Campsites, field crews and outdoor events need mains power where there is no socket, and a quieter source than a generator. They want a solar charging rover: a battery power station on wheels that drives itself into the sun, spreads and aims its own panels, and comes back to where people plug in. It works on lawns, gravel and paved paths among the public, in rain, dust and strong sun. It must shut itself away when the wind rises, and must not trap fingers or roll off when parked.

It recharges at existing docks, whose two sprung contacts stand 100 mm apart and 215 mm above the ground and feed a 51.2 V battery.

It is a premium product, but a pilot one, so tooling must suit short runs. The maker is a small machinery firm with metal and plastics workshops and an assembly hall. It can buy castings, mouldings, profiles, forgings, printed parts, coatings and electronics from ordinary suppliers.

| Need | Target or limit |
|---|---|
| Mains output | 3,000 W at 230 V |
| Stored energy | at least 4.5 kWh |
| Solar power | 600 W |
| Mass | 70 kg |
| Folded, driving straight | 1,300 x 900 x 950 mm high |
| Open, on the ground | 3.0 x 3.2 m |
| Faces the sun squarely | down to 40° above the horizon |
| Time to fold away | 60 s |
| Speed | at least 1.2 m/s |
| Slope, to climb and to park on | 1 in 6 |
| Wind while open | stands at 10 m/s |
| Person leaning on the folded top's edge | 300 N |
| Outlets | IP54 |
| Volume | 50 a year |

## Design

**What the numbers ask for**

Sixteen lithium iron phosphate cells of 3.2 V and 100 Ah give 51.2 V and 5,120 Wh. At 1.92 kg each they weigh 31 kg, almost half the mass limit, so everything else must be thin. I carry 80 kg through the load cases, because that is where my mass sum lands.

- Slope of 1 in 6: 785 N x 0.164 = 129 N, plus 5% rolling drag, makes 168 N.
- Bump: three times a quarter of the weight, about 600 N on one wheel.
- Leaning: 300 N on the edge of the folded top.

**Getting enough cells out of a small box**

A good panel gives about 235 W/m². A fixed roof filling the whole permitted 1,300 x 900 mm would give 275 W, so the panels must spread. Hinged leaves would swing through large arcs among people, with the wind on their full face. Sliding panels move edge-on, so I choose a flat deck from which they slide in a cross: one forward, one rearward and two stages to each side. With single side stages I would lose 140 W. A seventh laminate lies fixed under a translucent lid.

The panels lie at different heights in a deck with a 91 mm rim. Open, they span 2,670 mm along the deck and 2,841 mm across.

**Where the deck pivots**

A central pivot would split the battery. At 60° the deck's lower end would also drop 505 x sin 60° = 437 mm, so over a body 477 mm high the folded top would stand above 1,040 mm. I put the pivot on a pylon near the tail, 597 mm high and 301 mm behind the deck's middle. Folded height is then 820 mm.

The deck tilts from 15° nose down to 60° nose up. At 60° an open rear panel would reach 240 mm below the ground, so it is drawn in before the deck stands up.

**Holding the deck**

Deck and panels weigh about 19 kg, which is 56 N m at the pivot. With 300 N on the nose, 0.81 m away, it is about 300 N m. A gearmotor holding that on the pivot would be heavy. A push rod on a lever of 125 mm sees 2,400 N instead, and its self-locking screw holds 5,000 N. It drives with 1,500 N. At 60° the lever shrinks to 78 mm, which still leaves 117 N m.

The pylon is a welded box: two 3 mm cheeks closed by 1.5 mm sheets. The rod's foot pin is a load pin, so the rover weighs the wind on its own deck. From 5 m/s it levels and folds.

**Driving the end panels without jamming**

Out by 820 mm, an end panel keeps only 97 mm of its runners in the grooves. Pushed at one edge, 232 mm off centre, it would jam at a friction of 97/(2 x 232) = 0.21, which acetal on aluminium can reach. So both edges are racks. One motor turns a cross shaft, and a 30:1 worm gearbox at each end turns a 23-tooth pinion of module 1. From 700 rpm that gives 28 mm/s. With 0.22 N m at the motor and a worm efficiency of about 35%, the force is 200 N.

**Carrying the wings**

Each side stage travels 552 mm, nearly the deck's width. Plain rails 578 mm long would keep 26 mm of overlap. Three-member ball slides keep 578 - 552/2 = 302 mm. A Tr8x2 screw drives the inner stage, and wire ropes over pulleys draw the outer one at twice the speed. That saves a motor and a moving lead. Screw and ropes hold one edge only, so the other lags or leads by some millimetres when the deck is tilted. The contacts therefore sit on the driven edge.

**Wheels, steering and parking**

Skid steering would have to drag four tyres sideways: 0.7 x 785 N x 0.418 m = 230 N m. The four motors' rated thrust gives 67 N m. So the front wheels steer by 45°. On the spot, the 80 mm tread of a freely rolling wheel needs about 0.7 x 196 N x 27 mm = 3.7 N m, and the worm gearmotor gives 10. A tolerance ring slips at 16 N m to spare the worm at a kerb.

Each wheel has a direct-drive hub motor. The climb needs 168 N x 0.148 m / 4 = 6.2 N m, against 7 rated and 15 peak. The axle is 12 mm 42CrMo4, hollow for its lead. At the leg's face 600 N x 65 mm gives about 265 MPa, against a yield of about 750 MPa for quenched and tempered bar thick enough for its 18 mm stator seat. The notch at the axle's shoulder and fatigue are not in that sum, and have to be worked out before release. Two 6002 bearings carry each wheel.

Two spring-applied brakes of 16 N m at the rear hold 216 N against the slope's 129 N. The front wheels toe in when parked.

**A low frame round the battery**

Two rails and two cross tubes, 25 x 30 x 2 mm, join two folded axle beams. The cells hang in a sheet sling between the cross tubes, and the electronics sit on a shelf above. The inverter hangs under the front beam. Sealed ducts bring its cooling air from one front wheel arch and lead it to the other.

**Processes for fifty a year**

- Structural plates are laser-cut and folded 5052 sheet, which needs no tool of its own. Bends must be simple and reachable.
- Rails and bars are 6063 or 6061 profiles, so that grooves and rebates come with the section.
- Tub, covers, tray and lid are vacuum formed. Each needs one plug, where an injection mould of a metre would never pay. The walls need draft and even thickness.
- Bands and visor are cut flat and bent hot.
- Posts, ducts and shroud are printed in PA12.
- Legs, hubs and gear blanks are turned.

Cells, motors, brakes, slides, gearboxes, push rod, inverter and laminates are bought.

**Leads and stopping**

One harness climbs the pylon with a loop at the pivot. Panels that have run out dock on sealed spring pins, so no cable to the deck follows them. Wheel leads pass through the axles.

Two stop buttons and both brake-release switches lie in series with a contactor's coil. Opening any of them cuts all drives, and the brakes fall in, except one that is held off by hand. The other then holds only 108 N, too little for the slope, so the release levers spring back when let go. A cord with a grip, not in the model yet, is to come with the rover: its two loops will lie in grooves in the levers' knobs, so that one hand at the tail holds off both brakes while the other pushes. Toed-in front wheels don't roll, so they must be steered straight first; how to do that without power is still open. Switching strips under the deck's ends and at the wing slots reverse the motion.

**Building and servicing it**

Frame and pylon are welded first. Then come battery, push rod, shelf, steering heads, tub, inverter, legs, bands, covers and wheels. The deck is built aside and pinned on last. The front cover comes off by two screws. The inverter and its filters leave through a hatch below. Changing the battery means lifting off deck, shroud, covers and shelf, which is depot work.

**Check against the brief**

| Target | Verdict |
|---|---|
| 3,000 W | The inverter is rated so, and draws about 65 A through a 100 A fuse; its cooling through filters and ducts at full load in strong sun is to be worked out and tested |
| 4.5 kWh | Met: 5.12 kWh |
| 600 W solar | Missed: 2 x 51 + 2 x 68 + 2 x 70 + 55 = 433 W; 382 W at steep tilt, with the rear panel in. The other 167 W would take 0.7 m² more panel: the buyer must say whether 433 W will do, and 382 W for a low sun |
| 70 kg | Missed: about 80 kg, before outriggers. A pack of just 4.5 kWh would save under 4 kg: will the buyer accept the excess? |
| Folded size | Met: about 1,140 x 817 x 820 mm; about 920 mm wide when parked with toed-in wheels |
| Open size | Met: 2.67 x 2.84 m |
| Sun at 40° | Met: reaches 30° |
| Fold in 60 s | Met: 20 s to level, then 29 s for the panels, which leaves 11 s to stow the outriggers |
| 1.2 m/s | Met: 1.4 m/s at 90 rpm |
| Slope | Parking met on brake torque; climbing met on firm ground, with 6.2 of 7 N m at 80 kg, but all 7 at 90 kg, so the outriggers must stay well under 10 kg; loose gravel and wet grass to be tested |
| Wind of 10 m/s | Missed: I estimate tipping at about 12.6 m/s at 60°, which a gust in such a wind can pass before the deck is down; the estimate itself is to be tested |
| 300 N leaning | Rod met; pylon and arm to be tested |
| IP54 outlets | Parts rated so; assembly to be tested |
| Rain, dust, strong sun | Not shown: the heat of pack and electronics in the closed body must be calculated, and the seals of body and deck tested |
| Driving among the public | Not shown: lidar, camera and sonars look out for people, but no bumper strip backs them up; whether they stop it in time must be settled before release |
| Quieter than a generator | To be measured, with the inverter's fans at full speed |
| Dock | Met: contacts at ±50 mm, 215 mm high |
| No trapped fingers | To be tested; strips guard only the deck's ends and the wing slots. No lead reaches a strip on a panel that slides, so motor current guards the end panels' caps and the outer stages: 50 N more than on the last run reverses them, a third of the 150 N allowed to a lift door. On a tilted deck a gust of 10 m/s would do so too: about 28 N on an end panel that is right out puts 28 x (2 x 463 + 97) / 97 = 295 N on its runners, and at a friction of 0.2 that is 59 N of drag. So the deck levels before the panels run in. The load pin guards the deck's corners and sides: as the deck tilts away from level, a rod force 250 N off the last run's reverses it, which at a rear corner takes 250 x 0.078 / 0.16 = 122 N. On its way to level the pin doesn't reverse it, lest a gust keep it open; corners and sides end there over 200 mm above the body |
| Premium cost at 50 a year | Not costed |

Left open in gusty weather, the rover can tip before it has folded, and that can't be left to its users. It needs outriggers, sized for any gust that can strike in the 49 s it takes to fold. Still to be worked out are that gust, their reach, where they stow within the folded size, what sets them down before the panels run out, and their mass, which adds to the 80 kg.

The model that follows still lacks the outriggers and the brakes' cord. They hold up its release, and so do the way to straighten the front wheels without power, the open sums and tests and the buyer's two answers.

design.py (build123d, millimetres) builds the pieces and their assembly, and ends with product, the parts list, where each made piece names the folder of its shop programs. Its other words: bodies: what moves as one, the first standing still; joins: how the copies of a body hold; joints: a tree, each at 0 in the pose drawn; stops: copies that meet at the end of a range; loops: pins that close a linkage; couples: gears, screws, belts and cables; rolls: how it runs on the floor; cables: drawn only; order: each copy with the way it comes from, and how far; show: about six seconds of the product at work; along: threaded on before the wire is fixed; bends: pressed aside as the other moves; yearly: how many are made in a year; spec: the ratings, loads, sizes and flows of such a product; drives: what moves each axis. Part 1 of 7:

FILE: design.py
"""Solar rover: a four-wheeled power station whose tilting deck slides out six solar panels.

x runs forward, y to the left, z up. The deck has its own frame: u forward, v to the left, w up from the tray's underside.
"""

import functools
import math
from collections import namedtuple

from build123d import *


Plan = namedtuple("Plan", "half_length half_width corner_r corner_angle flat")  # straight sides, round corners, bowed ends
Bore = namedtuple("Bore", "at along d depth tap sink ream flat", defaults=(0, 0, False, False))  # tap: length of thread; sink: countersink across
X, Y, Z = Vector(1, 0, 0), Vector(0, 1, 0), Vector(0, 0, 1)
SIDES = (1, -1)
QUARTERS = [(1, 1), (1, -1), (-1, 1), (-1, -1)]
PITCH = {2: 0.4, 3: 0.5, 4: 0.7, 5: 0.8, 6: 1, 12: 1.75}
CLEAR = {2: 2.4, 3: 3.4, 4: 4.5, 5: 5.5, 6: 6.6}  # clearance holes
SINK = {2: 4.5, 3: 6.8}  # countersinks for ISO 10642
SLIP_HOLE, WIDE_WASHER = 6, (4.3, 12, 1)  # lets a plastic shell grow on its metal frame, under a DIN 9021 washer and a screw at 0.5 N m
CLINCH_HOLE, RIVET_NUT, RIVET_HEAD = 5.4, (6, 9), (9, 0.8)  # for M4

AXLE_X, AXLE_Z = 418, 148
KINGPIN_Y, SCRUB = 275, 77
STEER, STEER_LIMIT = 44, 45
PIVOT_X, PIVOT_Z = -315, 597
PIVOT_U, PIVOT_W = -301, -97
TILT, TILT_LIMIT = 15, 60
END_STROKE, WING_STROKE = 820, 552

# Body shells
BODY = Plan(568, 368, 150, 75, 2)
BELT_Z, ARCH_Z, CREASE_Z = 430, 318, 196
BAND_T, SEAM = 1.5, 0.5  # of ABS like tub and covers, so that all grow alike; two halves that meet at nose and tail
TRIM_T, BELT_TRIM, VISOR_RIM = 1, 8, 5  # the raised edges along the belt and round the visor
STRAP = (24, 53)  # bonded behind each seam of the band
TAPE_W, TAPE_T, TAPE_GAP = 6, 2.3, 1.9  # foam tape between band and tub
BAND_POST, SKIRT_PAD = (325, 354), (150, 200, 20, 22)  # where the band is screwed to the tub; x, z, side and thickness of the pads behind its skirt
BELT_LEDGE_W, BELT_LEDGE_T, COVER_GASKET_W = 8, 3, 8  # inside the band's top edge
GASKET_W, GASKET_T, COVER_GAP = 5, 3, 2  # foam under the boot and the covers, squeezed by a third
SKIRT_TOP_X, SKIRT_X, ARCH_R = 266, 209, 50
SKIRT_FOLD, SKIRT_LIP, SKIRT_LIP_X, SKIRT_R = 26, 47, 189, 2
VISOR_X, VISOR_Z = 360, (329, 364)
HEAD_LENS_X, HEAD_LENS_FROM, HEAD_LENS_Z, HEAD_LENS_R = 376, 150, (331, 346), 7
TAIL_X, TAIL_SLANT, TAIL_Z, TAIL_RECESS_R = 366, 14, (394, 408), 10
TAIL_RECESS_FROM = 345  # round the tail from its middle
MASK_T, MASK_LAP, LENS_T = 1.5, 10, 3
LIGHT_SLOT, LIGHT_PITCH = (42, 7), 52
FRAME_Z = 320  # underside of the axle beams
TUB_T, TUB_Z, TUB_LIP_Z = 1.6, 157, 329
TUB_FLANGE_Z = FRAME_Z - TUB_T
HULL_FOOT = (539, 183, 184, 342)  # half length and width of the hull, then of its side pods
HULL_TOP = (547, 191, 256, 354)
HULL_R, POD_R, TUB_R, FLANGE_R = 70, 22, 14, 2.5
COVER_T, COVER_RISE, COVER_SHOULDER = 1.5, 45, 300
SPLIT_X, SPLIT_GAP, JOINT_STRIP = -105, 1.5, (12, 1, 0.2)  # the top cover comes off ahead of here; width, lip and grip of the rubber between
COVER_POST, POST_PILOT = (300, 305), (2.8, 14)
HATCH, HATCH_R, HATCH_T, HATCH_PLAY, HATCH_SCREW_Y = (232, 338), 26, 1.5, 3, 110  # under the inverter and its filter mats, which come out this way
VENT_D, VENT_Z, DUCT_T, LOUVRE_PITCH = 64, 278, 1.2, 9  # the inverter's air comes from the right front arch and leaves into the left
DUCT_GAP, DUCT_SEAL, FILTER = 1, (4, 1.4), (2, 8, 12)  # width and thickness; a mat's place behind the mouth, its thickness and its grip
DRAIN = (-300, 150, 5)
OUTLET_PANEL, OUTLET_R, OUTLET_Z, OUTLET_T = (230, 132), 12, 243, 2
PANEL_GASKET, PANEL_SCREW_INSET = (5, 1.1), 10  # of outlet panel and hatch
MAINS_D, ACCESSORY_D, STOP_D, BUTTON_D, SONAR_D = 42, 29, 22, 16, 20  # panel holes of flush sockets and display, of 12 V and USB sockets, of an IEC 60947 button
OUTLETS = {
    "left mains": (-70, -22, MAINS_D), "right mains": (70, -22, MAINS_D), "car": (-20, -36, ACCESSORY_D), "USB": (20, -36, ACCESSORY_D), "display": (0, 10, MAINS_D),
    "stop": (46, 38, STOP_D), "power": (-46, 46, BUTTON_D), "AC": (-46, 20, BUTTON_D), "left sonar": (-84, 38, SONAR_D), "right sonar": (84, 38, SONAR_D),
}
MAINS_DEEP, FITTING_DEEP, BUTTON_DEEP = 36, 40, 22
MAINS_FLANGE, MAINS_PITCH, MAINS_ROOM = (50, 5), 38, 62  # the usual flange of 50 x 50 with four screws; the tub's hole clears their nuts
DOCK_Y, DOCK_Z, DOCK_D, DOCK_H = 50, 215, 26, 5

# Pylon shroud
COLLAR = (-461, -125, 122, 86)  # from, to, half width at the rear and at the front
COLLAR_W, COLLAR_H, COLLAR_STEP = 24, 4, (8, 3)  # the step round its inner edge: width and height
COLLAR_LEDGE, COLLAR_LEDGE_Z = 7, (456.5, 458)  # carries the foam that the boot stands on
FLAP_T, ROD_SWING, FLAP_SLIT, LIP_PITCH = 1.5, (-232, -195), 0.3, 9  # the push rod swings so far at the boot's top
BARREL_R, SHROUD_HALF, SHROUD_T, SHROUD_SLOPE = 57, 68, 1.6, 66
BOOT = [(460, -434, -152, 95, 59), (478, -432, -153, 93, 58), (490, -424, -155, 84, 57), (504, -417, -162, 75, 53), (518, -409, -170, 71, 50)]  # z, from, to, half widths

# Deck shells
DECK = Plan(505, 299, 110, 74, 0)
TRAY_T, TRAY_H, TRAY_R = 1.5, 91, 4
TRAY_DRAFT = 1.5  # the upright rim leans to leave its tool
LID_T, LID_RISE, LID_SHOULDER = 1.5, 34, 250
LID_POST = (424, 268.5)
END_LEVEL = (11, 25)  # middles of the front and the rear panel
WING_TOP = (57, 83)  # tops of the right and the left inner stage
SIDE_SLOT_U, SIDE_SLOT_W = 347, (31, 85)
END_SLOT_V, END_SLOT_W, SLOT_R = 237, (-7.5, 9.5), 4.5  # its heights are from the panel's middle
WIPER, LID_SEAL = (213, 12, 1), (2, 1)  # half length, height and thickness; width and thickness
LID_W = TRAY_H + 0.75 * LID_SEAL[1]  # the lid's edge presses its seal by a quarter
TRAY_DRAIN, GUTTER_DRAIN, DRAIN_D = (190, 13), (410, 262), 8  # round the rim and inset; u and v
SAFETY_EDGE, DECK_STOP = (170, (8, 20), 5), (-170, 66)  # half length, insets and thickness; round the rim from the tail and w
SLOT_EDGE, SILL_LAP = (335, 12, 5), 3  # a switching strip is the sill of each wing's slot: half length, height, thickness; it stands so far over the wall's edge
SLOT_WIPER, STAGE_WIPER = (9, 1), (7, 0.8)  # height and thickness of the lip over an inner stage; reach and wall of the hood over an outer one

# Wheel; a runs outward along the axle from the kingpin
TYRE_R, TYRE_W, TREAD_W, TYRE_T, BEAD_R = 148, 112, 80, 3, 104
TYRE_STRETCH, BEAD_SQUEEZE = 1, 1  # the tyre's bore and each of its beads are drawn so far into the rim
TREAD_COUNT, TREAD_GROOVE, TREAD_FORK = 8, (2.5, 1.2), (46, 37)
RING_R, TAB_W, TAB_L = (107, 120), 34, 32
RING_HOLLOW = (2.5, 5, 3)  # in its back: from the inner edge, width, depth
DISH_R, DISH_DEPTH = 62, 5
RIM_T, RIM_BEND, RIM_FLANGE_R, RIM_HALF = 1, 2, 118, 50
COVER_WALL, HOOKS, HOOK_W, HOOK_BARB = 1.2, 3, 20, 0.6

# Hub motor
B6002, B6805, B695 = (15, 32, 9, 20.4), (25, 37, 7, 28.8), (5, 13, 4, 7.6)  # bore, outside, width, inner ring
SEAT_GRIP, SMALL_SEAT_GRIP = 0.02, 0.015  # an outer ring is so much larger than its seat
AXLE_D, AXLE_FLATS, AXLE_END, AXLE_BORE, AXLE_HOLLOW = 12, 10, -30, 7, (11, 24)  # its bore is wider from this place outward
AXLE_WASHER, HUB_FLOAT, LEAD_D, LEAD_SLEEVE = (24, 2.5), 0.3, 6, (7, 8)
STATOR_D, STATOR_SEAT, STATOR_STACK, STATOR_TEETH, STATOR_A = 130, 18, 16, 36, 89
STATOR_YOKE, STATOR_WEB, COIL, POLE_SHOE = (49, 53), 1.5, (11, 7.6, 22), (1.8, 9.5)
MAGNET_RING, MAGNETS = (65.7, 68, 70.5, 18), 40  # radii of air gap, back iron and outside; width
SHELL_R, SHELL_WALL, SHELL_FLANGE_R, SHELL_FLANGE_T, SHELL_BOLT_R, SHELL_BOLTS = 73, 1.5, 84, 5, 78.5, 6
SHELL_A = SCRUB - RIM_T - SHELL_FLANGE_T  # the face that the side cover closes
SCALLOP_D, SCALLOP_R = 32, 90  # cut from the flange between its screws
SHELL_FLOOR_A, OUTER_BEARING_A, SHELL_BOSS_R, SHELL_GROOVE_A = 106, 105, 19, 98
SIDE_COVER_T, SIDE_BOSS_A, SEAL, BOSS_FLATS = 1.5, 54, (24, 5), (34, 8)
DISC_HUB_L, DISC_PLAY = 7, 0.1  # a brake's disc slides on the flats, with 1 to spare for wear
BRAKE_D, BRAKE_A, BRAKE_HUB_D, BRAKE_DISC, TORQUE_PIN, TORQUE_PIN_R = 86, (40, 58.6), 24, (80, 2.5), (10, 50), 35
RELEASE, RELEASE_SWING, RELEASE_LUG = (82, 10, 2), 30, (4, 38)  # reach, width and thickness of the lever; diameter and radius of its stops
RELEASE_SWITCH, RELEASE_SWITCH_R, SWITCH_BUTTON = (13, 6.5, 5), 26, (1.8, 1.5)  # the lever holds its button in while the brake is set

# Legs and steering heads above the arches
LEG_FOOT, LEG_FOOT_Z, LEG_FLATS, LEG_SHANK, KINGPIN_BORE = 32, (130, 166), 24, 27, (18, 172)  # a bore: diameter, and height of its floor
LEG_FLAT_Z, SLOT_PLAY = 163, 0.06
HEAD_Z0, HEAD_Z1, HEAD_D, HEAD_FLANGE, HEAD_BOLT_R, HEAD_TOP, HEAD_TOP_BOLT_R = 303, 376, 43, (68, 7), 28, (62, 5), 26
UPPER_BEARING_Z, CIRCLIP = 363, (23.9, 1.2, 31)  # DIN 471 for a shaft of 25
SLIP_RING, SLIP_STRIP, SLIP_WAVES, SLIP_GRIP = (17, 19, 14), 0.4, 18, 0.02  # bore, outside and width of the tolerance ring through which a kingpin is turned
STEM_D, STEM_PLUG, STEM_BORE, STEM_MAGNET = 8, (18.8, 6), 10, (6, 2.5)  # the stem passes through the hollow shaft, so that the encoder reads the kingpin itself
LOCK_PIN, LOCK_Z, LOCK_WAY, LOCK_ANGLE, LOCK_WINDOW = (8, 45), 345, 45, STEER_LIMIT + 3, (31, 14, 3)  # a cross pin in the kingpin is its hard stop
REAR_HEAD_D, REAR_HEAD_Z1, REAR_BOLT_Z, REAR_LEG_BORE = 34, 354, 342, (19, 196)
SPOT_FACE = (13, 1.4)
STEER_BOX, STEER_SHAFT_D, ENCODER = (62, 32), 20, (28, 8)

# Frame
BEAM_HALF, BEAM_W, BEAM_H, BEAM_T = 316, 90, 33, 3
BEAM_WINDOW_X, BEAM_WINDOWS = 28, ((25, 92), (128, 186))
TUBE, FRAME_TUBE, ARM_TUBE = 25, (30, 2), (25, 1.5)  # width of all box tubes; depth and wall
TUBE_TOP, RAIL_Y, CROSS_X = FRAME_Z + BEAM_H, 225, 178
LEAD_Y, WHEEL_SOCKET_D, TUB_SCREW = 204, 14, (27, 204)
WHEEL_PLUG_D, BRAKE_SOCKET, BRAKE_SOCKET_D = 9.5, (-355, 255), 12  # a wheel's plug passes the leg's slot, the washers and the axle's nut
CHEEK_GAP, CHEEK_T, CHEEK_HEEL, CHEEK_VENTS = 44, 3, 7, ((-335, 366, 44), (-329, 426, 32), (-323, 478, 22))  # round windows: x, z and diameter
PYLON_WEB, PYLON_WEB_T, PYLON_FLOOR_Z = ((-375.5, TUBE_TOP + 0.4), (-321, 585)), 1.5, 327  # web and wall close the cheeks to a box against side loads on the deck
PIVOT_D, PIVOT_TUBE, BUSH_D, BUSH_L, BUSH_FLANGE = 16, (26, 120), 20, 20, (26, 9.6)
SHROUD_SCREW = (-340, 555)
ROD_FOOT, ROD_LUG, ROD_PIN, ROD_EYE, ROD_TUBE, PIN_PLAY = (-215, 283), (-176, -107), 10, 20, 30, 0.6
ARM_GAP, ARM_T, ARM_TUBES_U, ARM_TUBE_HALF, LUG_T = 140, 2, (-176, 195), 248, 4
ARM_FLANGE, ARM_FLANGE_RUN = 18, (70, 510)  # folded out along the lower edge, which is in compression: width, and stretch from the edge's start
ARM_WEB, ARM_WEB_T, ARM_WEB_HOLE = (-232, -115), 2, 50  # u and foot of the wall that braces the arm's plates
LOAD_PIN_HEAD, LOAD_PIN_PEG = (18, 16), (4, 14)  # the peg keeps it from turning: diameter, and height over the pin
CAP_H = 9

# Battery and electrics
CELL, CELL_PITCH, CELL_COUNT, CELL_ROW_X, TERMINAL_X, TERMINAL = (160, 50, 118), 51, 8, 81.5, 56, (14, 4)
CASE_HALF, CASE_Z, CASE_T, CASE_SIDE_H, CASE_FLANGE_X, CASE_BOLT_Y = (165, 207), 163, 1.2, 26, 190, 150
BED_T, BRACE_W, ROW_SPACER_H = 10, 12, 20
ROW_PLATE, PACK_STRAP, ROW_STRAP_Z, TIE_X = (154, 112), (12, 0.5), (22, 80), 112
TERMINAL_COVER_T, COVER_PAD, COVER_PAD_AT = 0.5, (20, 11), (55, 127)  # side and height of the pads that carry the cover
FUSE_REACH, FUSE_BODY, FUSE_STUD, GROMMET_HOLE, TAPS_AT = 28, (22, 16), 11, 12, (0, -150)
LINK, LUG, EARTH_LUG = (69, 18, 2), (6, 14, 2, 15, 22), (4, 8, 0.8, 9, 10)  # a lug: screw, width, thickness, then offset and height of its barrel
SHELF_HALF, SHELF_T, SHELF_LIP, SHELF_BOLT_X = (160, 237), 1, 12, 80
Unit = namedtuple("Unit", "x y size screws")  # a boxed unit on the shelf, with the pitch of its two tapped holes
SHELF_UNITS = {
    "battery manager": Unit(-85, -150, (120, 64, 16), 100),
    "branch fuses": Unit(-26, -72, (54, 76, 24), 40),
    "contactor": Unit(75, -120, (64, 44, 50), 48),
    "solar charger": Unit(-70, 150, (140, 90, 34), 120),
    "converter": Unit(-105, -66, (90, 80, 30), 70),
    "wheel driver": Unit(90, 170, (100, 62, 20), 80),
    "computer": Unit(-90, 35, (100, 80, 26), 80),
}
SECOND_DRIVER_Y = 95
MOTION_BOARD, MOTION_HOLES, MOTION_AT = (130, 110), (60, 50), (75, -20)
DECK_BOARD, DECK_HOLES, DECK_BOARD_W = (200, 48), (70, 18), 59.5
MOTION_PLUGS = {
    "deck": (-42, 47), "computer": (-22, 47), "drivers": (-9, 47), "left brake": (6, 47), "left head lamp": (20, 47), "left steering": (42, 47), "push rod": (-58, 0), "load pin": (58, 0),
    "supply": (-47, -47), "rail": (-34, -47), "contactor": (-20, -47), "tail lamp": (-7, -47), "right brake": (6, -47), "right head lamp": (20, -47), "right steering": (42, -47), "stop": (-58, -30),
}
DECK_PLUGS = {
    "harness": (-89, 0), "front panel": (-52, -15), "left inner stage": (-26, -15), "right inner stage": (26, -15), "rear panel": (52, -15), "tracker": (90, -8), "edges": (90, 5), "stop": (90, 16), "slot edges": (-89, -16),
    "front panel ends": (-54, 17), "left inner stage ends": (-34, 17), "right inner stage ends": (34, 17), "rear panel ends": (54, 17),
}
EDGE_PINS = (-3, 1)  # where the front and the rear safety edge each have their two pins, along their plug
JUNCTION, JUNCTION_V = (70, 36, 16), 165
BOARD_T, STANDOFF, BOARD_SPACER = 1.6, (4.2, 8), (5.5, 12, 5)
INVERTER, INVERTER_X, INVERTER_SCREWS, FAN = (190, 300, 84), 388, (24, 110), (58, 45, 36)  # a fan: diameter, offset along x, depth under the top
BRACKET_X, BRACKET_HALF, BRACKET_Z, BRACKET_T, BRACKET_SCREW = 548, 60, (324, 352), 1.5, (40, 342)
LIDAR_AT, LIDAR_BASE_H, CAMERA_AT, CAMERA_H = (515, -22), 20, (530, 32), 18  # the camera stays under the lidar's head

# Screw drives; a runs outward from the screw's axis, b up
SCREW_D, SCREW_LEAD, NUT_L, PLATE_T, PORT, PORT_R = 8, 2, 16, 5, (7.5, 12.3), 2.6
CAVITY_A, PROFILE_WALL, SEAT_LEAD, SCREW_FLOAT = 10.5, 1.2, 0.6, 0.5
GEAR_TEETH, GEAR_W, GEAR_GAP, GEAR_PLAY, SHAFT_FLAT, BOND = 23, 5, 1, 0.1, 2, 0.04  # module 1; bonded on flatted shafts
MOTOR_D, MOTOR_L, MOTOR_PILOT, MOTOR_SCREW_B, MOTOR_TAP = 22, 62, 10, 8.5, 6
WING_BEAM_U, WING_BEAM_W, WING_BEAM_V, ARM_SLOT_W = (344, 349), (34.5, 89), -288, (56.5, 61.5)
WING_DRIVE_V = WING_BEAM_V + WING_STROKE + NUT_L
WING_SCREW, FOOT_U, FOOT_SCREW_U, FOOT_T = (359.5, 51.5), 382, 377, 2.5
NUT_TOP, NUT_SCREWS_A, DRIVE_ARM_T, DRIVE_ARM_V = 5.5, (-7, 6.3), 3, (-281, -267)
SHIM_T = 1
SIDE_PLATE_V, SIDE_PLATE_U, SIDE_PLATE_T, SIDE_PLATE_SCREW_V = (265, 295), 366, 1.5, 275
SIDE_PLATE_WINDOWS = [(u - 40, u + 40, 272, 286) for u in range(-250, 251, 100)]  # in its flange
CORD_POST_T, CORD_POST_V, CORD_POST_W, CORD_POST_FOOT = 1.5, (265.5, 273), (13, 35.3), 16
HARNESS_HOLE, HARNESS_SOCKET_D, HARNESS_Y = (-215, 277), 20, 28
SOLAR_HOLE, SOLAR_SOCKET_D = (-185, 277), 18
SOLAR_LEAD, DECK_LEAD = (7, 2.7), (5, -3.4)  # diameter, and offset within the harness
TRACKER_U, TRACKER_D, TRACKER_H, TRACKER_COLLAR = 362.5, 16, 33, (26, 27)  # its clear cap looks through the lid; diameter and height of its collar

# Rack drives of the end panels: one motor turns a cross shaft, and a worm gearbox at each of its ends a pinion
LONGERON_V, LONGERON_H, LONGERON_HALF, GROOVE = (229.3, 236.3), 33, 457, (5.2, 7.4)
LONGERON_FOOT, FOOT_NOTCH, FOOT_GAP, PINION_WINDOW = (249, 1.5), (10, 238), 385, 26
LAND_V, TRAY_SCREW_U = sum(LONGERON_V) / 2, 380
RACK_V, RACK_FROM, RACK_TEETH, RACK_PLAY = 232, -428, 279, 0.3  # pitch line; middle of the first gap
PINION_V, PINION_W, PINION_HUB, PINION_BUSH = RACK_V + GEAR_TEETH / 2, 6.4, 9, (4, 5.5, 9.5, 0.5)  # the bush: bore, outside, flange and its thickness
CROSS_SHAFT, SHAFT_HALF, WORM_CENTRES, WORM_D, WORM_RATIO = (420, 46), 241, 14, 8, 30
GEARBOX, GEARBOX_BOSS, GEARBOX_FOOT_T, GEARBOX_SCREWS = (-22, 14, 20), (12, 2), 3, (10.5, -26.5)  # from, half width and height
DRIVE_BRACKET_V, DRIVE_BRACKET_T, DRIVE_BRACKET_W, DRIVE_BRACKET_SCREW_V = (105, 130), 3, (37.2, 82), 113
DRIVE_BRACKET_WINDOW, STOP_HEAD = (385, 406, 46, 73), 5.5

# Panels, as stowed; h runs up, from 0 at the top of an inner stage
LAMINATE_T, LIP_T, BAR, BAR_REBATE = 2.5, 1.2, (12, 6.5), 5
END_RAIL_V, END_RAIL_H, END_RAIL_U, END_LIP_V, END_BAR_U = (219, 228), 13, (-460, LONGERON_HALF), 214, -400
END_LIP_T, END_CORE_GAP = 2.5, 1  # an end panel's sandwich fills its rails' channels, so that no finger fits between it and the slot's sill
END_CELL, END_FIELD_U = 170, -225  # four rows of two square cells between plain margins; the plain band behind them stays in the deck's shade
RUNNER_U = (END_RAIL_U[0], END_RAIL_U[1] - 5)  # leaves the acetal room to grow in the sun
RUNNER_H, RUNNER_V, T_SLOT = 7, RACK_V + 1, ((1.2, 4), (1.8, 7))  # neck and head, deep and high
RUNNER_FLANGE, RUNNER_SCREW_U, MAGNET_U, MAGNET = (LONGERON_V[0] - 0.2, 10), -452, -440, (4, 3)  # the flange takes the side load
CAP_INSET, CAP_LEDGE, CAP_HALF, CAP_TOP, CAP_LEAD, CAP_R = (-10, 2), 7, 233, 6.5, (4, 1), 3
CAP_RECESS_V = END_RAIL_V[0] - 1.5  # leaves a wall beside the screws' counterbores
FRAME_LIP_U, FRAME_BULB_U, STAGE_H, OUTER_DROP = 266, (271, 276), 22, 13
INNER_WEB_U, OUTER_WEB_U, OUTER_WEB_H, OUTER_WEB_FOOT = (320, 325), (297, 301), 8, (1.5, 6)  # the outer web is thinner below its screws
INNER_V, INNER_BARS, OUTER_V, OUTER_BARS = (-289, 307), (-258, 307), (-271, 315), (-264, 315)
SLIDE, SLIDE_BACK, SLIDE_H, SLIDE_PITCH, SLIDE_V = (578, 19, 20), 2.2, -12, 238, (0, 18)  # slides under the frames
WEB_WINDOWS, WEB_WINDOW_H = ((-206, -115), (-105, -14), (32, 123), (133, 224)), (-17.5, -6.5)  # between the slides
CORD_D, CORD_U, RETURN_U, EYE_H, PULLEY, ROOT_PULLEY = 0.75, 255, 246, 3, (17, 3, 15, 8), (-279, -5)  # a pulley: outside, width, pitch and hub
KEEPER, BOBBIN, CORD_SPRING, SPRING_POST_U = (0.5, 7, 0.25), (7, 9, 4.4), (5, 0.8, 32), 150  # sheet, width, gap; neck, flange, height; outside, wire, coils' length
SPRING_NUT = (3, 5.5, 2.4)  # ISO 4032: locks the screw on which the spring hangs
CORD_LINK, LINK_EYES, LINK_TRAVEL = (11, 1), ((-9, 2), (11, 1.5)), (2, 4)  # width and thickness; place and size of the spring's and the cord's eye; its travel under overload and for slack
STAGE_STOP, RAIL_CAP_T = (12, 4.2), 1.5  # two discs meet when an outer stage is out
PAD, CONTACT, CONTACT_PIN, CONTACT_U = (15, 5, 4.5), (18, 10, 5), (1.6, 2, 1.8), 286.5  # width, length, height; a pin's diameter, pressed length and height
CONTACT_PITCH, CONTACT_SEAL, CONTACT_LIFT = 9, (14, 3.4, 2.3), 1  # the seal shuts each pin in on its own; 3 thick at rest, it is drawn nearly as pressed
FIXED_LAMINATE = (676, 566)


# ---------------------------------------------------------------- shared sketches and features


def sin(degrees):
    return math.sin(math.radians(degrees))


def cos(degrees):
    return math.cos(math.radians(degrees))


def tan(degrees):
    return math.tan(math.radians(degrees))


def ring_of(count, r, first=0):
    return [(r * cos(first + 360 * k / count), r * sin(first + 360 * k / count)) for k in range(count)]


def outline(points):
    """A polygon; a third number rounds that corner."""
    with BuildSketch(mode=Mode.PRIVATE) as sketch:
        turn = sum(a[0] * b[1] - b[0] * a[1] for a, b in zip(points, [*points[1:], points[0]]))
        Polygon(*[p[:2] for p in (points if turn > 0 else points[::-1])], align=None)
        for r in sorted({p[2] for p in points if len(p) > 2 and p[2]}):
            fillet([sketch.vertices().sort_by_distance((*p[:2], 0))[0] for p in points if p[2:] == (r,)], r)
    return sketch.sketch


def rect(x0, x1, y0, y1, r=0):
    return outline([(x0, y0, r), (x1, y0, r), (x1, y1, r), (x0, y1, r)])


def block(xs, ys, zs, r=0, mode=Mode.ADD):
    """A box between two values on each axis, with upright corners of radius r."""
    extrude(Plane.XY.offset(min(zs)) * rect(*xs, *ys, r), abs(zs[1] - zs[0]), dir=Z, mode=mode)


def peg(at, along, d, length, mode=Mode.ADD):
    with Locations(Plane(at, z_dir=along)):
        Cylinder(d / 2, length, align=(Align.CENTER, Align.CENTER, Align.MIN), mode=mode)


def turned(profile, mode=Mode.ADD):
    """Revolves (radius, z) points about z."""
    revolve(Plane.XZ * outline(profile), Axis.Z, mode=mode)


def drill(bores):
    """Drills each hole; a tapped one is drawn at its major diameter."""
    tools = []
    for b in bores:
        mouth = Plane(b.at, z_dir=b.along)
        tools.append(Solid.make_cylinder(b.d / 2, b.tap or b.depth, mouth))
        if b.tap:
            tools.append(Solid.make_cylinder(tap_drill(b.d) / 2, b.depth, mouth))
        if b.sink:
            tools.append(Solid.make_cone(b.sink / 2, b.d / 2, (b.sink - b.d) / 2, mouth))
    add(tools, mode=Mode.SUBTRACT)


def tap_drill(d):
    return d - PITCH[d]


def facing(at, normal):
    return Location(Plane(at, z_dir=normal))


def seat(bore, lift=0):
    """Where a screw's head bears, lift above the mouth of a hole."""
    return facing(Vector(bore.at) - Vector(bore.along) * lift, -Vector(bore.along))


def bent(points, t, r=0):
    """The section of a sheet folded square at each inner point of its middle line; the inner radius is r, or else t."""
    line = [Vector(p) for p in points]
    ways = [(b - a).normalized() for a, b in zip(line, line[1:])]
    normals = [Vector(-w.Y, w.X) for w in ways]
    sides = []
    for side in SIDES:
        row = [tuple(line[0] + normals[0] * side * t / 2)[:2]]
        for k in range(1, len(line) - 1):
            inside = ways[k - 1].cross(ways[k]).Z * side > 0
            row.append((*tuple(line[k] + (normals[k - 1] + normals[k]) * side * t / 2)[:2], (r or t) + (0 if inside else t)))
        sides.append([*row, tuple(line[-1] + normals[-1] * side * t / 2)[:2]])
    return outline(sides[0] + sides[1][::-1])


def along_x(section, xs, mode=Mode.ADD):
    """Extrudes a (y, z) section between two values of x."""
    extrude(Plane.YZ.offset(xs[0]) * section, xs[1] - xs[0], dir=X, mode=mode)


def along_y(section, ys, mode=Mode.ADD):
    """Extrudes an (x, z) section between two values of y."""
    extrude(Plane.XZ.offset(-ys[0]) * section, ys[1] - ys[0], dir=Y, mode=mode)


def stretches(plan):
    """Half of a plan's rim from the middle of the nose, by the left side, to the tail: (length, radius), radius 0 where straight."""
    r, a, flat = plan.corner_r, plan.corner_angle, plan.flat
    bow = (plan.half_width - r * (1 - cos(a)) - flat * sin(a)) / cos(a)
    side = plan.half_length - r * sin(a) - flat * cos(a) - bow * (1 - sin(a))
    end = [(bow * math.radians(90 - a), bow), *([(flat, 0)] if flat else []), (r * math.radians(a), r)]
    return [*end, (2 * side, 0), *end[::-1]]


def half_rim(plan):
    return sum(length for length, _ in stretches(plan))


def rim_at(plan, x):
    """How far round the rim from the nose the straight side passes x."""
    return half_rim(plan) / 2 - x


def rim_point(plan, s, inset=0):
    """The point s round the rim from the nose (negative: by the right side), moved inward by inset."""
    x, y, turn, left = plan.half_length, 0, 0, abs(s)
    for length, r in stretches(plan):
        step = min(length, left)
        if r:
            x, y = x + r * (math.cos(turn + step / r) - math.cos(turn)), y + r * (math.sin(turn + step / r) - math.sin(turn))
            turn += step / r
        else:
            x, y = x - step * math.sin(turn), y + step * math.cos(turn)
        left -= step
    return Vector(x - inset * math.cos(turn), math.copysign(1, s) * (y - inset * math.sin(turn)))


def rim_parts(plan, s0, s1):
    """The rim between s0 and s1 as (from, to, radius)."""
    parts, s = [], 0
    for length, r in stretches(plan):
        parts += [(s, s + length, r), (-s - length, -s, r)] if s else [(-length, length, r)]
        s += length
    return sorted((max(a, s0), min(b, s1), r) for a, b, r in parts if min(b, s1) - max(a, s0) > 1e-6)


def rim_edges(plan, s0, s1, inset):
    spot = lambda s: rim_point(plan, s, inset)
    return [Edge.make_three_point_arc(spot(a), spot((a + b) / 2), spot(b)) if r else Edge.make_line(spot(a), spot(b)) for a, b, r in rim_parts(plan, s0, s1)]


def plan_face(plan, inset=0, z=0):
    far = half_rim(plan) - stretches(plan)[0][0]
    tail = Edge.make_three_point_arc(*(rim_point(plan, s, inset) for s in (far, half_rim(plan), -far)))
    return Pos(0, 0, z) * Face(Wire([*rim_edges(plan, -far, far, inset), tail]))


def ribbon(plan, along, insets, zs, mode=Mode.ADD):
    """A strip that follows the rim between two places along it, two insets and two heights."""
    ends = [Edge.make_line(*(rim_point(plan, s, i) for i in insets)) for s in along]
    face = Face(Wire([*rim_edges(plan, *along, insets[0]), ends[1], *rim_edges(plan, *along, insets[1]), ends[0]]))
    extrude(Pos(0, 0, zs[0]) * face, zs[1] - zs[0], dir=Z, mode=mode)


@functools.cache
def dome(plan, rise, shoulder, wall=0):
    """A low dome whose elliptical shoulder passes through the plan at z = 0, and runs on a little below; with wall, the room inside it."""
    sections, start = [], 8
    for angle in range(0, 85, 4):
        inset = shoulder * (cos(start) - cos(angle)) / cos(start)
        z = rise * (sin(angle) - sin(start)) / (sin(84) - sin(start))
        normal = Vector(rise * cos(angle), shoulder * sin(angle)).normalized()
        r = plan.corner_r - 0.3 * inset
        row = plan._replace(half_length=plan.half_length - inset, half_width=plan.half_width - inset, corner_r=min(r, 0.75 * (plan.half_width - inset)), flat=0)
        sections.append(plan_face(row, wall * normal.X, z - wall * normal.Y).outer_wire())
    return Solid.make_loft(sections)


# ---------------------------------------------------------------- body shells


def hull_section(z, wall):
    slopes = [(top - foot) / (TUB_FLANGE_Z - TUB_Z) for foot, top in zip(HULL_FOOT, HULL_TOP)]
    hx, hy, px, py = (foot + slope * (z - TUB_Z) - wall * math.hypot(1, slope) for foot, slope in zip(HULL_FOOT, slopes))
    quarter = [(hx, hy, HULL_R - wall), (px, hy, POD_R + wall), (px, py, POD_R - wall)]
    half = quarter + [(-x, y, r) for x, y, r in quarter[::-1]]
    return Plane.XY.offset(z) * outline(half + [(x, -y, r) for x, y, r in half[::-1]])


def lip_inset(z):
    """The tub's lip is taped inside the band, and leans by its draft."""
    return BAND_T + TAPE_GAP + (TUB_LIP_Z - z) * tan(2)


def tub_body(wall=0, top=TUB_LIP_Z):
    """The tub's outside; with wall, the room inside it."""
    with BuildPart() as body:
        loft([hull_section(z + wall, wall) for z in (TUB_Z, TUB_FLANGE_Z)], ruled=True)
        fillet(body.faces().sort_by(Axis.Z)[0].edges(), TUB_R - wall)
        loft([plan_face(BODY, lip_inset(z) + wall, z) for z in (TUB_FLANGE_Z + wall, top)], ruled=True)
        flange = body.faces().filter_by(Plane.XY).sort_by(Axis.Z)[1]
        fillet(flange.outer_wire().edges(), FLANGE_R + TUB_T - wall)
        flange = body.faces().filter_by(Plane.XY).sort_by(Axis.Z)[1]
        fillet(flange.inner_wires()[0].edges(), FLANGE_R + wall)
    return body.part


HULL_DRAFT = math.degrees(math.atan2(HULL_TOP[0] - HULL_FOOT[0], TUB_FLANGE_Z - TUB_Z))


def hull_wall(out, z):
    """A frame at height z on the hull's wall that faces out: x across, y up, z out of the wall."""
    reach = HULL_FOOT[out.Y != 0] + (z - TUB_Z) * tan(HULL_DRAFT)
    return Plane(out * reach + Z * z, x_dir=Z.cross(out), z_dir=out * cos(HULL_DRAFT) - Z * sin(HULL_DRAFT))


TAIL, NOSE, FLANK = hull_wall(-X, OUTLET_Z), hull_wall(X, DOCK_Z), hull_wall(Y, VENT_Z)
OUTLET_SCREWS = [(sx * (OUTLET_PANEL[0] / 2 - PANEL_SCREW_INSET), sy * (OUTLET_PANEL[1] / 2 - PANEL_SCREW_INSET)) for sx, sy in QUARTERS]
MAINS, MAINS_SCREWS = ("left mains", "right mains"), [(sx * MAINS_PITCH / 2, sy * MAINS_PITCH / 2) for sx, sy in QUARTERS]
wall_hole = lambda end, x, y, d: Bore(tuple(end.from_local_coords((x, y, 1))), tuple(-end.z_dir), d, 4)
TUB_WALL_HOLES = [
    *[wall_hole(TAIL, x, y, MAINS_ROOM if name in MAINS else d + 4) for name, (x, y, d) in OUTLETS.items()],
    *[wall_hole(TAIL, x, y, RIVET_NUT[0]) for x, y in OUTLET_SCREWS],
    *[wall_hole(NOSE, s * DOCK_Y, 0, CLEAR[6]) for s in SIDES],
    *[wall_hole(hull_wall(Y * side, VENT_Z), s * FAN[1] - side * INVERTER_X, 0, VENT_D) for side, s in QUARTERS],
]
flange_hole = lambda x, y, d: Bore((x, y, TUB_FLANGE_Z), (0, 0, 1), d, 3)
TUB_SCREWS = [flange_hole(sx * AXLE_X + s * TUB_SCREW[0], sy * TUB_SCREW[1], SLIP_HOLE) for sx, sy in QUARTERS for s in SIDES]
POST_SCREWS = [flange_hole(sx * COVER_POST[0], sy * COVER_POST[1], 4) for sx, sy in QUARTERS]
BAND_SCREWS = [flange_hole(sx * BAND_POST[0], sy * BAND_POST[1], 4) for sx, sy in QUARTERS]
TUB_OPENINGS = [flange_hole(sx * AXLE_X, sy * y, d) for sx, sy in QUARTERS for y, d in ((KINGPIN_Y, 70), (LEAD_Y, WHEEL_SOCKET_D + 5))]
BRAKE_SOCKET_HOLES = [flange_hole(BRAKE_SOCKET[0], s * BRAKE_SOCKET[1], BRAKE_SOCKET_D) for s in SIDES]
HATCH_NUTS = [Bore((INVERTER_X + s * (HATCH[0] / 2 - PANEL_SCREW_INSET), k * HATCH_SCREW_Y, TUB_Z), (0, 0, 1), RIVET_NUT[0], 5) for s in SIDES for k in (-1, 0, 1)]
DRAINS = [Bore((DRAIN[0], s * DRAIN[1], TUB_Z), (0, 0, 1), DRAIN[2], 5) for s in SIDES]
TUB_HOLES = TUB_WALL_HOLES + TUB_SCREWS + POST_SCREWS + BAND_SCREWS + TUB_OPENINGS + BRAKE_SOCKET_HOLES + HATCH_NUTS + DRAINS


def hatchway():
    x, y = INVERTER[0] / 2 + HATCH_PLAY, FILTER_Y[1] + 1
    return rect(INVERTER_X - x, INVERTER_X + x, -y, y, 12)


def make_tub():
    with BuildPart() as tub:
        add(tub_body())
        add(tub_body(TUB_T, TUB_LIP_Z + 1), mode=Mode.SUBTRACT)
        extrude(Plane.XY.offset(TUB_Z) * hatchway(), TUB_T, mode=Mode.SUBTRACT)
        drill(TUB_HOLES)
    return tub.part


def hatch_shape():
    with BuildSketch() as hatch:
        RectangleRounded(*HATCH, HATCH_R)
        with Locations(*[(b.at[0] - INVERTER_X, b.at[1]) for b in HATCH_NUTS]):
            Circle(CLEAR[4] / 2, mode=Mode.SUBTRACT)
    return hatch.sketch


def make_hatch():
    return plate(hatch_shape(), HATCH_T)


def panel_gasket(size, r):
    """Sticks behind a panel's edge; the rivet nuts' heads set its squeeze."""
    wide, thick = PANEL_GASKET
    with BuildPart() as gasket:
        with BuildSketch():
            RectangleRounded(*size, r)
            RectangleRounded(size[0] - 2 * wide, size[1] - 2 * wide, r - wide, mode=Mode.SUBTRACT)
        extrude(amount=-thick)
    return gasket.part


DUCT_Y, DUCT_R, FAN_Z = INVERTER[1] / 2 + DUCT_GAP, VENT_D / 2 + 1, FRAME_Z - FAN[2]
duct_wall = lambda z: (FLANK.origin.Y + (z - VENT_Z) * tan(HULL_DRAFT) - TUB_T / cos(HULL_DRAFT), z)
duct_section = lambda r: outline([(DUCT_Y, FAN_Z - r), duct_wall(VENT_Z - r), duct_wall(VENT_Z + r), (DUCT_Y, FAN_Z + r)])
duct_ends = lambda r: [s * (FAN[1] + r) for s in (-1, 1)]
duct_mouth = lambda r: rect(*duct_ends(r), FAN_Z - r, FAN_Z + r)
FILTER_Y = (DUCT_Y + FILTER[0], DUCT_Y + FILTER[0] + FILTER[1])


def make_air_duct():
    """Shuts a pair of the inverter's fans off from the body, about its middle. Louvres that slope outward keep spray and fingers out."""
    with BuildPart() as duct:
        along_x(duct_section(DUCT_R + DUCT_T), duct_ends(DUCT_R + DUCT_T))
        along_x(duct_section(DUCT_R), duct_ends(DUCT_R), Mode.SUBTRACT)
        along_y(duct_mouth(DUCT_R + DUCT_T / 2) - duct_mouth(DUCT_R - DUCT_SEAL[0]), (DUCT_Y, DUCT_Y + DUCT_T))
        block(duct_ends(DUCT_R), FILTER_Y, (TUB_Z, VENT_Z), mode=Mode.SUBTRACT)
        for k in range(VENT_D // LOUVRE_PITCH):
            y, z = duct_wall(VENT_Z - VENT_D / 2 + 2 + k * LOUVRE_PITCH)
            along_x(outline([(y - 0.2, z), (y - 0.2, z + 1.4), (y - 9, z + 8), (y - 9, z + 6.6)]), duct_ends(DUCT_R))
    return duct.part


def make_duct_seal():
    wide, thick = DUCT_SEAL
    with BuildPart() as seal:
        along_y(duct_mouth(DUCT_R) - duct_mouth(DUCT_R - wide), (DUCT_Y - thick, DUCT_Y))
    return seal.part


def make_air_filter():
    """Wedged in the slot of the duct's floor; it is drawn down and out through the hatch."""
    with BuildPart() as mat:
        along_x(duct_section(DUCT_R), duct_ends(DUCT_R))
        block(duct_ends(DUCT_R), FILTER_Y, (TUB_Z, FRAME_Z), mode=Mode.INTERSECT)
        block(duct_ends(DUCT_R + 0.2), (FILTER_Y[0] - 0.2, FILTER_Y[1] + 0.2), (VENT_Z - DUCT_R - FILTER[2], VENT_Z))
    return mat.part


def foam_strip(plan, insets, top, high):
    """Runs all round a plan between two insets."""
    with BuildPart() as strip:
        for inset, mode in zip(insets, (Mode.ADD, Mode.SUBTRACT)):
            extrude(plan_face(plan, inset, top), high, dir=-Z, mode=mode)
    return strip.part


def make_band_tape():
    return foam_strip(BODY, (BAND_T, BAND_T + TAPE_T), TUB_LIP_Z, TAPE_W)


def make_cover_gasket():
    """Sticks on the belt's ledge; the covers' edges sink into it."""
    return foam_strip(BODY, (0, COVER_GASKET_W), BELT_Z + GASKET_T, GASKET_T)


def make_belt_ledge():
    """Half of the land inside the band's top edge, which it stiffens; it steps in behind the tail mask."""
    full = half_rim(BODY)
    with BuildPart() as ledge:
        ribbon(BODY, (SEAM / 2, full - SEAM / 2), (BAND_T, BAND_T + BELT_LEDGE_W), (0, BELT_LEDGE_T))
        ribbon(BODY, (full - MASK_END - SEAM, full), (0, BAND_T + MASK_T), (0, BELT_LEDGE_T), Mode.SUBTRACT)
    return ledge.part


def make_band_post():
    """Screwed to the tub's flange at x = 0; its back is bonded to the band, and props the belt's ledge."""
    y, back, top = BAND_POST[1], BODY.half_width - BAND_T, BELT_Z - BELT_LEDGE_T
    with BuildPart() as piece:
        peg((0, y, FRAME_Z), Z, 9, POST_PILOT[1] + 6)
        block((-10, 10), (back - 1.2, back), (TUB_LIP_Z + 1, top))
        along_x(outline([(y, TUB_LIP_Z + 1), (back, TUB_LIP_Z + 1), (back, top), (back - BELT_LEDGE_W, top), (y - 4, FRAME_Z + POST_PILOT[1] + 6)]), (-0.8, 0.8))
        drill([Bore((0, y, FRAME_Z), Z, *POST_PILOT)])
    return piece.part


def make_skirt_pad():
    _, z, side, thick = SKIRT_PAD
    with BuildPart() as pad:
        block((-side / 2, side / 2), (BODY.half_width - BAND_T - thick, BODY.half_width - BAND_T), (z, z + side))
    return pad.part


def band_side():
    """The straight part of the band, as (x, z, radius) seen from the side."""
    reach = stretches(BODY)[3][0] / 2
    lower = [(reach, ARCH_Z), (SKIRT_TOP_X, ARCH_Z, ARCH_R), (SKIRT_X, CREASE_Z + 1)]
    return [(-reach, BELT_Z), (reach, BELT_Z), *lower, *[(-p[0], *p[1:]) for p in lower[::-1]]]


def band(side):
    """Rolled round the nose and the tail, with a folded lip on its skirt."""
    full = half_rim(BODY)
    corner = (full - stretches(BODY)[3][0]) / 2
    with BuildPart() as piece:
        extrude(Plane.XZ.offset(-BODY.half_width) * outline(band_side()), BAND_T)
        ribbon(BODY, (SEAM / 2, corner), (0, BAND_T), (ARCH_Z, BELT_Z))
        ribbon(BODY, (full - corner, full - SEAM / 2), (0, BAND_T), (ARCH_Z, BELT_Z))
        hinge = Axis((0, BODY.half_width - BAND_T - SKIRT_R, CREASE_Z + 1), -X)
        root = Plane.XY.offset(CREASE_Z + 1) * rect(-SKIRT_X, SKIRT_X, BODY.half_width - BAND_T, BODY.half_width)
        revolve(root, hinge, SKIRT_FOLD)
        lip = outline([(-SKIRT_X, CREASE_Z + 1), (SKIRT_X, CREASE_Z + 1), *[(s * SKIRT_LIP_X, CREASE_Z + 1 - SKIRT_LIP) for s in SIDES]])
        extrude((Plane.XZ.offset(-BODY.half_width) * lip).rotate(hinge, SKIRT_FOLD), BAND_T)
        ribbon(BODY, (0, rim_at(BODY, VISOR_X)), (-1, 3), VISOR_Z, Mode.SUBTRACT)
        ribbon(BODY, (full - corner, full), (-1, 3), (TAIL_Z[1], BELT_Z), Mode.SUBTRACT)
        ribbon(BODY, (full - corner, full - TAIL_RECESS_FROM), (-1, 3), TAIL_Z, Mode.SUBTRACT)
        notch = outline([(-TAIL_X, BELT_Z), (-TAIL_X - TAIL_SLANT, TAIL_Z[0], TAIL_RECESS_R), (corner - full / 2, TAIL_Z[0]), (corner - full / 2, BELT_Z)])
        extrude(Plane.XZ.offset(-BODY.half_width) * notch, BAND_T, mode=Mode.SUBTRACT)
        if side < 0:
            mirror(piece.part, Plane.XZ, mode=Mode.REPLACE)
    return piece.part


def make_left_band():
    return band(1)


def make_right_band():
    return band(-1)


def strap_shape():
    return rect(-STRAP[0] / 2, STRAP[0] / 2, 0, STRAP[1], 2)


def make_band_strap():
    with BuildPart() as strap:
        extrude(strap_shape(), BAND_T)
    return strap.part


Strip = namedtuple("Strip", "along inset thickness zs slots r", defaults=(0,))  # a strip rolled to the nose; those of the tail are turned round


def light_slots(s0, s1, z):
    count = int((s1 - s0) // LIGHT_PITCH)
    middles = [(s0 + s1) / 2 + (k - (count - 1) / 2) * LIGHT_PITCH for k in range(count)]
    return [((s - LIGHT_SLOT[0] / 2, s + LIGHT_SLOT[0] / 2), (z - LIGHT_SLOT[1] / 2, z + LIGHT_SLOT[1] / 2)) for s in middles]


HEAD_RUN = (HEAD_LENS_FROM, rim_at(BODY, HEAD_LENS_X))
across_nose = lambda x: (-rim_at(BODY, x), rim_at(BODY, x))
TAIL_RUN = across_nose(TAIL_X + TAIL_SLANT - 4)
HEAD_Z, TAIL_LENS_Z = sum(HEAD_LENS_Z) / 2, (TAIL_Z[1] + 0.5, BELT_Z - 5)
VISOR_END, MASK_END = rim_at(BODY, VISOR_X - MASK_LAP), rim_at(BODY, TAIL_X - MASK_LAP)

STRIPS = {
    "visor": Strip((-VISOR_END, VISOR_END), BAND_T, MASK_T, (TUB_LIP_Z, BELT_Z - BELT_LEDGE_T - STRAP[1]), light_slots(*HEAD_RUN, HEAD_Z) + light_slots(-HEAD_RUN[1], -HEAD_RUN[0], HEAD_Z)),
    "tail mask": Strip((-MASK_END, MASK_END), BAND_T, MASK_T, (TAIL_Z[0] - MASK_LAP, BELT_Z), light_slots(*TAIL_RUN, sum(TAIL_LENS_Z) / 2)),
    "head lens": Strip(HEAD_RUN, BAND_T - LENS_T, LENS_T, HEAD_LENS_Z, [], HEAD_LENS_R),
    "tail lens": Strip(TAIL_RUN, BAND_T - LENS_T, LENS_T, TAIL_LENS_Z, []),
    "belt trim": Strip((SEAM / 2, rim_at(BODY, -TAIL_X)), -TRIM_T, TRIM_T, (BELT_Z - BELT_TRIM, BELT_Z), []),
    "visor rim": Strip(across_nose(VISOR_X - VISOR_RIM), -TRIM_T, TRIM_T, (VISOR_Z[0], VISOR_Z[1] + VISOR_RIM), [((-VISOR_END, rim_at(BODY, VISOR_X)), (VISOR_Z[0] - 1, VISOR_Z[1]))]),
    "head LEDs": Strip(HEAD_RUN, BAND_T + MASK_T, 2.5, (HEAD_Z - 6, HEAD_Z + 6), []),
    "tail LEDs": Strip(TAIL_RUN, BAND_T + MASK_T, 2.5, (TAIL_LENS_Z[0] + 2, TAIL_LENS_Z[1] - 2), []),
}


def rolled_strip(name):
    strip = STRIPS[name]
    with BuildPart() as piece:
        ribbon(BODY, strip.along, (strip.inset, strip.inset + strip.thickness), strip.zs)
        if strip.r:
            fillet([e for e in piece.edges().filter_by(GeomType.LINE) if abs(e.length - strip.thickness) < 1e-3 and any((e.center() - rim_point(BODY, s, strip.inset)).cross(Z).length < strip.thickness for s in strip.along)], strip.r)
        for along, zs in strip.slots:
            ribbon(BODY, along, (strip.inset - 1, strip.inset + strip.thickness + 1), zs, Mode.SUBTRACT)
    return piece.part


def make_visor():
    return rolled_strip("visor")


def make_visor_rim():
    """An L; two of them frame the visor."""
    return rolled_strip("visor rim")


def make_belt_trim():
    return rolled_strip("belt trim")


def make_tail_mask():
    return rolled_strip("tail mask")


def make_head_lens():
    return rolled_strip("head lens")


def make_tail_lens():
    return rolled_strip("tail lens")


def egg(x0, x1, rear, front):
    """The plan of collar and boot: wide at the rear, narrower ahead."""
    return outline([(x0, -rear, 0.8 * rear), (x1, -front + 4, 0.7 * front), (x1, front - 4, 0.7 * front), (x0, rear, 0.8 * rear)])


def collar_plan(inset):
    x0, x1, rear, front = COLLAR
    return egg(x0 + inset, x1 - inset, rear - inset, front - inset)


COVER_OPENING = COLLAR_W - 2.5


def cover_dome(wall=0, lift=0):
    return Pos(0, 0, BELT_Z + COVER_GAP + lift) * dome(BODY, COVER_RISE, COVER_SHOULDER, wall)


def cover_shell(xs, walls=(0, COVER_T)):
    """What lies between two depths under the dome, and between two values of x."""
    with BuildPart(mode=Mode.PRIVATE) as shell:
        block(xs, (-BODY.half_width, BODY.half_width), (BELT_Z + COVER_GAP, BELT_Z + 2 * COVER_RISE))
        add(cover_dome(walls[0]), mode=Mode.INTERSECT)
        add(cover_dome(walls[1]), mode=Mode.SUBTRACT)
    return shell.part


def make_top_cover():
    """Comes off by two screws, for the boards, fuses, sensors and steering motors."""
    return cover_shell((SPLIT_X + SPLIT_GAP / 2, BODY.half_length + 1))


def make_pylon_cover():
    with BuildPart() as cover:
        add(cover_shell((-BODY.half_length - 1, SPLIT_X - SPLIT_GAP / 2)))
        extrude(Plane.XY.offset(BELT_Z) * collar_plan(COVER_OPENING), 2 * COVER_RISE, mode=Mode.SUBTRACT)
    return cover.part


def make_joint_strip():
    """An H of rubber whose lips grip the edges of both covers."""
    wide, lip, grip = JOINT_STRIP
    with BuildPart() as strip:
        add(cover_shell((SPLIT_X - wide / 2, SPLIT_X + wide / 2), (-lip, COVER_T + lip)))
        for s in SIDES:
            add(cover_shell(sorted((SPLIT_X + s * SPLIT_GAP / 2, SPLIT_X + s * wide)), (grip, COVER_T - grip)), mode=Mode.SUBTRACT)
    return strip.part


def make_boot_seal():
    with BuildPart() as seal:
        for inset, mode in ((0, Mode.ADD), (GASKET_W, Mode.SUBTRACT)):
            extrude(Plane.XY.offset(COLLAR_LEDGE_Z[1]) * collar_plan(COLLAR_W + 1 + inset), GASKET_T, mode=mode)
    return seal.part


def make_collar():
    """Lies on the cover round the pylon's foot; its skirt reaches through the opening."""
    foot, ledge = (Plane.XY.offset(z) for z in COLLAR_LEDGE_Z)
    with BuildPart() as step:
        extrude(foot * collar_plan(COLLAR_W - COLLAR_STEP[0]), COVER_RISE)
        add(cover_dome(lift=COLLAR_H + COLLAR_STEP[1]), mode=Mode.INTERSECT)
        add(cover_dome(lift=COLLAR_H / 2), mode=Mode.SUBTRACT)
    with BuildPart() as collar:
        extrude(foot * collar_plan(0), COVER_RISE)
        add(cover_dome(), mode=Mode.SUBTRACT)
        extrude(foot * collar_plan(COLLAR_W - 2), COVER_RISE)
        add(cover_dome(lift=COLLAR_H), mode=Mode.INTERSECT)
        add(step.part)
        extrude(ledge * collar_plan(COLLAR_W), COVER_RISE, mode=Mode.SUBTRACT)
        extrude(foot * collar_plan(COLLAR_W + COLLAR_LEDGE), COVER_RISE, mode=Mode.SUBTRACT)
    return collar.part


def shroud_body(wall=0):
    """A slanted neck with a barrel at its head, in a flared boot; with wall, the room inside."""
    r, foot = BARREL_R - wall, BOOT[-2][0]
    touch = (PIVOT_X - r * sin(SHROUD_SLOPE), PIVOT_Z + r * cos(SHROUD_SLOPE))
    heel = (touch[0] - (touch[1] - foot) / tan(SHROUD_SLOPE), foot)
    with BuildPart() as neck:
        with BuildSketch(Plane.XZ):
            with BuildLine():
                Polyline(touch, heel, (PIVOT_X + r, foot), (PIVOT_X + r, PIVOT_Z))
                ThreePointArc((PIVOT_X + r, PIVOT_Z), (PIVOT_X, PIVOT_Z + r), touch)
            make_face()
        extrude(amount=SHROUD_HALF - wall, both=True)
        fillet([e for f in neck.faces().filter_by(Plane.XZ) for e in f.edges() if e.center().Z > foot + 1], 28 - wall)
        rows = [(z + (-wall if k else -1 if wall else 0), *row) for k, (z, *row) in enumerate(BOOT)]
        loft([Plane.XY.offset(z) * egg(x0 + wall, x1 - wall, rear - wall, front - wall) for z, x0, x1, rear, front in rows])
    return neck.part


def make_shroud():
    with BuildPart() as shroud:
        add(shroud_body())
        add(shroud_body(SHROUD_T), mode=Mode.SUBTRACT)
        cheek = CHEEK_GAP / 2 + CHEEK_T
        for s in SIDES:
            foot = (SHROUD_SCREW[0], s * cheek, SHROUD_SCREW[1])
            peg(foot, Y * s, 13, SHROUD_HALF - cheek - 1)
            drill([Bore(foot, Y * s, CLEAR[4], 4), Bore(Vector(foot) + Y * s * 4, Y * s, 9, SHROUD_HALF)])
        peg((PIVOT_X, -SHROUD_HALF, PIVOT_Z), Y, BUSH_FLANGE[0] + 1, 2 * SHROUD_HALF, Mode.SUBTRACT)
        block((ROD_FOOT[0] - 36, ROD_FOOT[0] + 38), (-36, 36), (BOOT[-1][0] - 6, BOOT[-1][0] + 1), 14, Mode.SUBTRACT)  # for push rod and harness
    return shroud.part
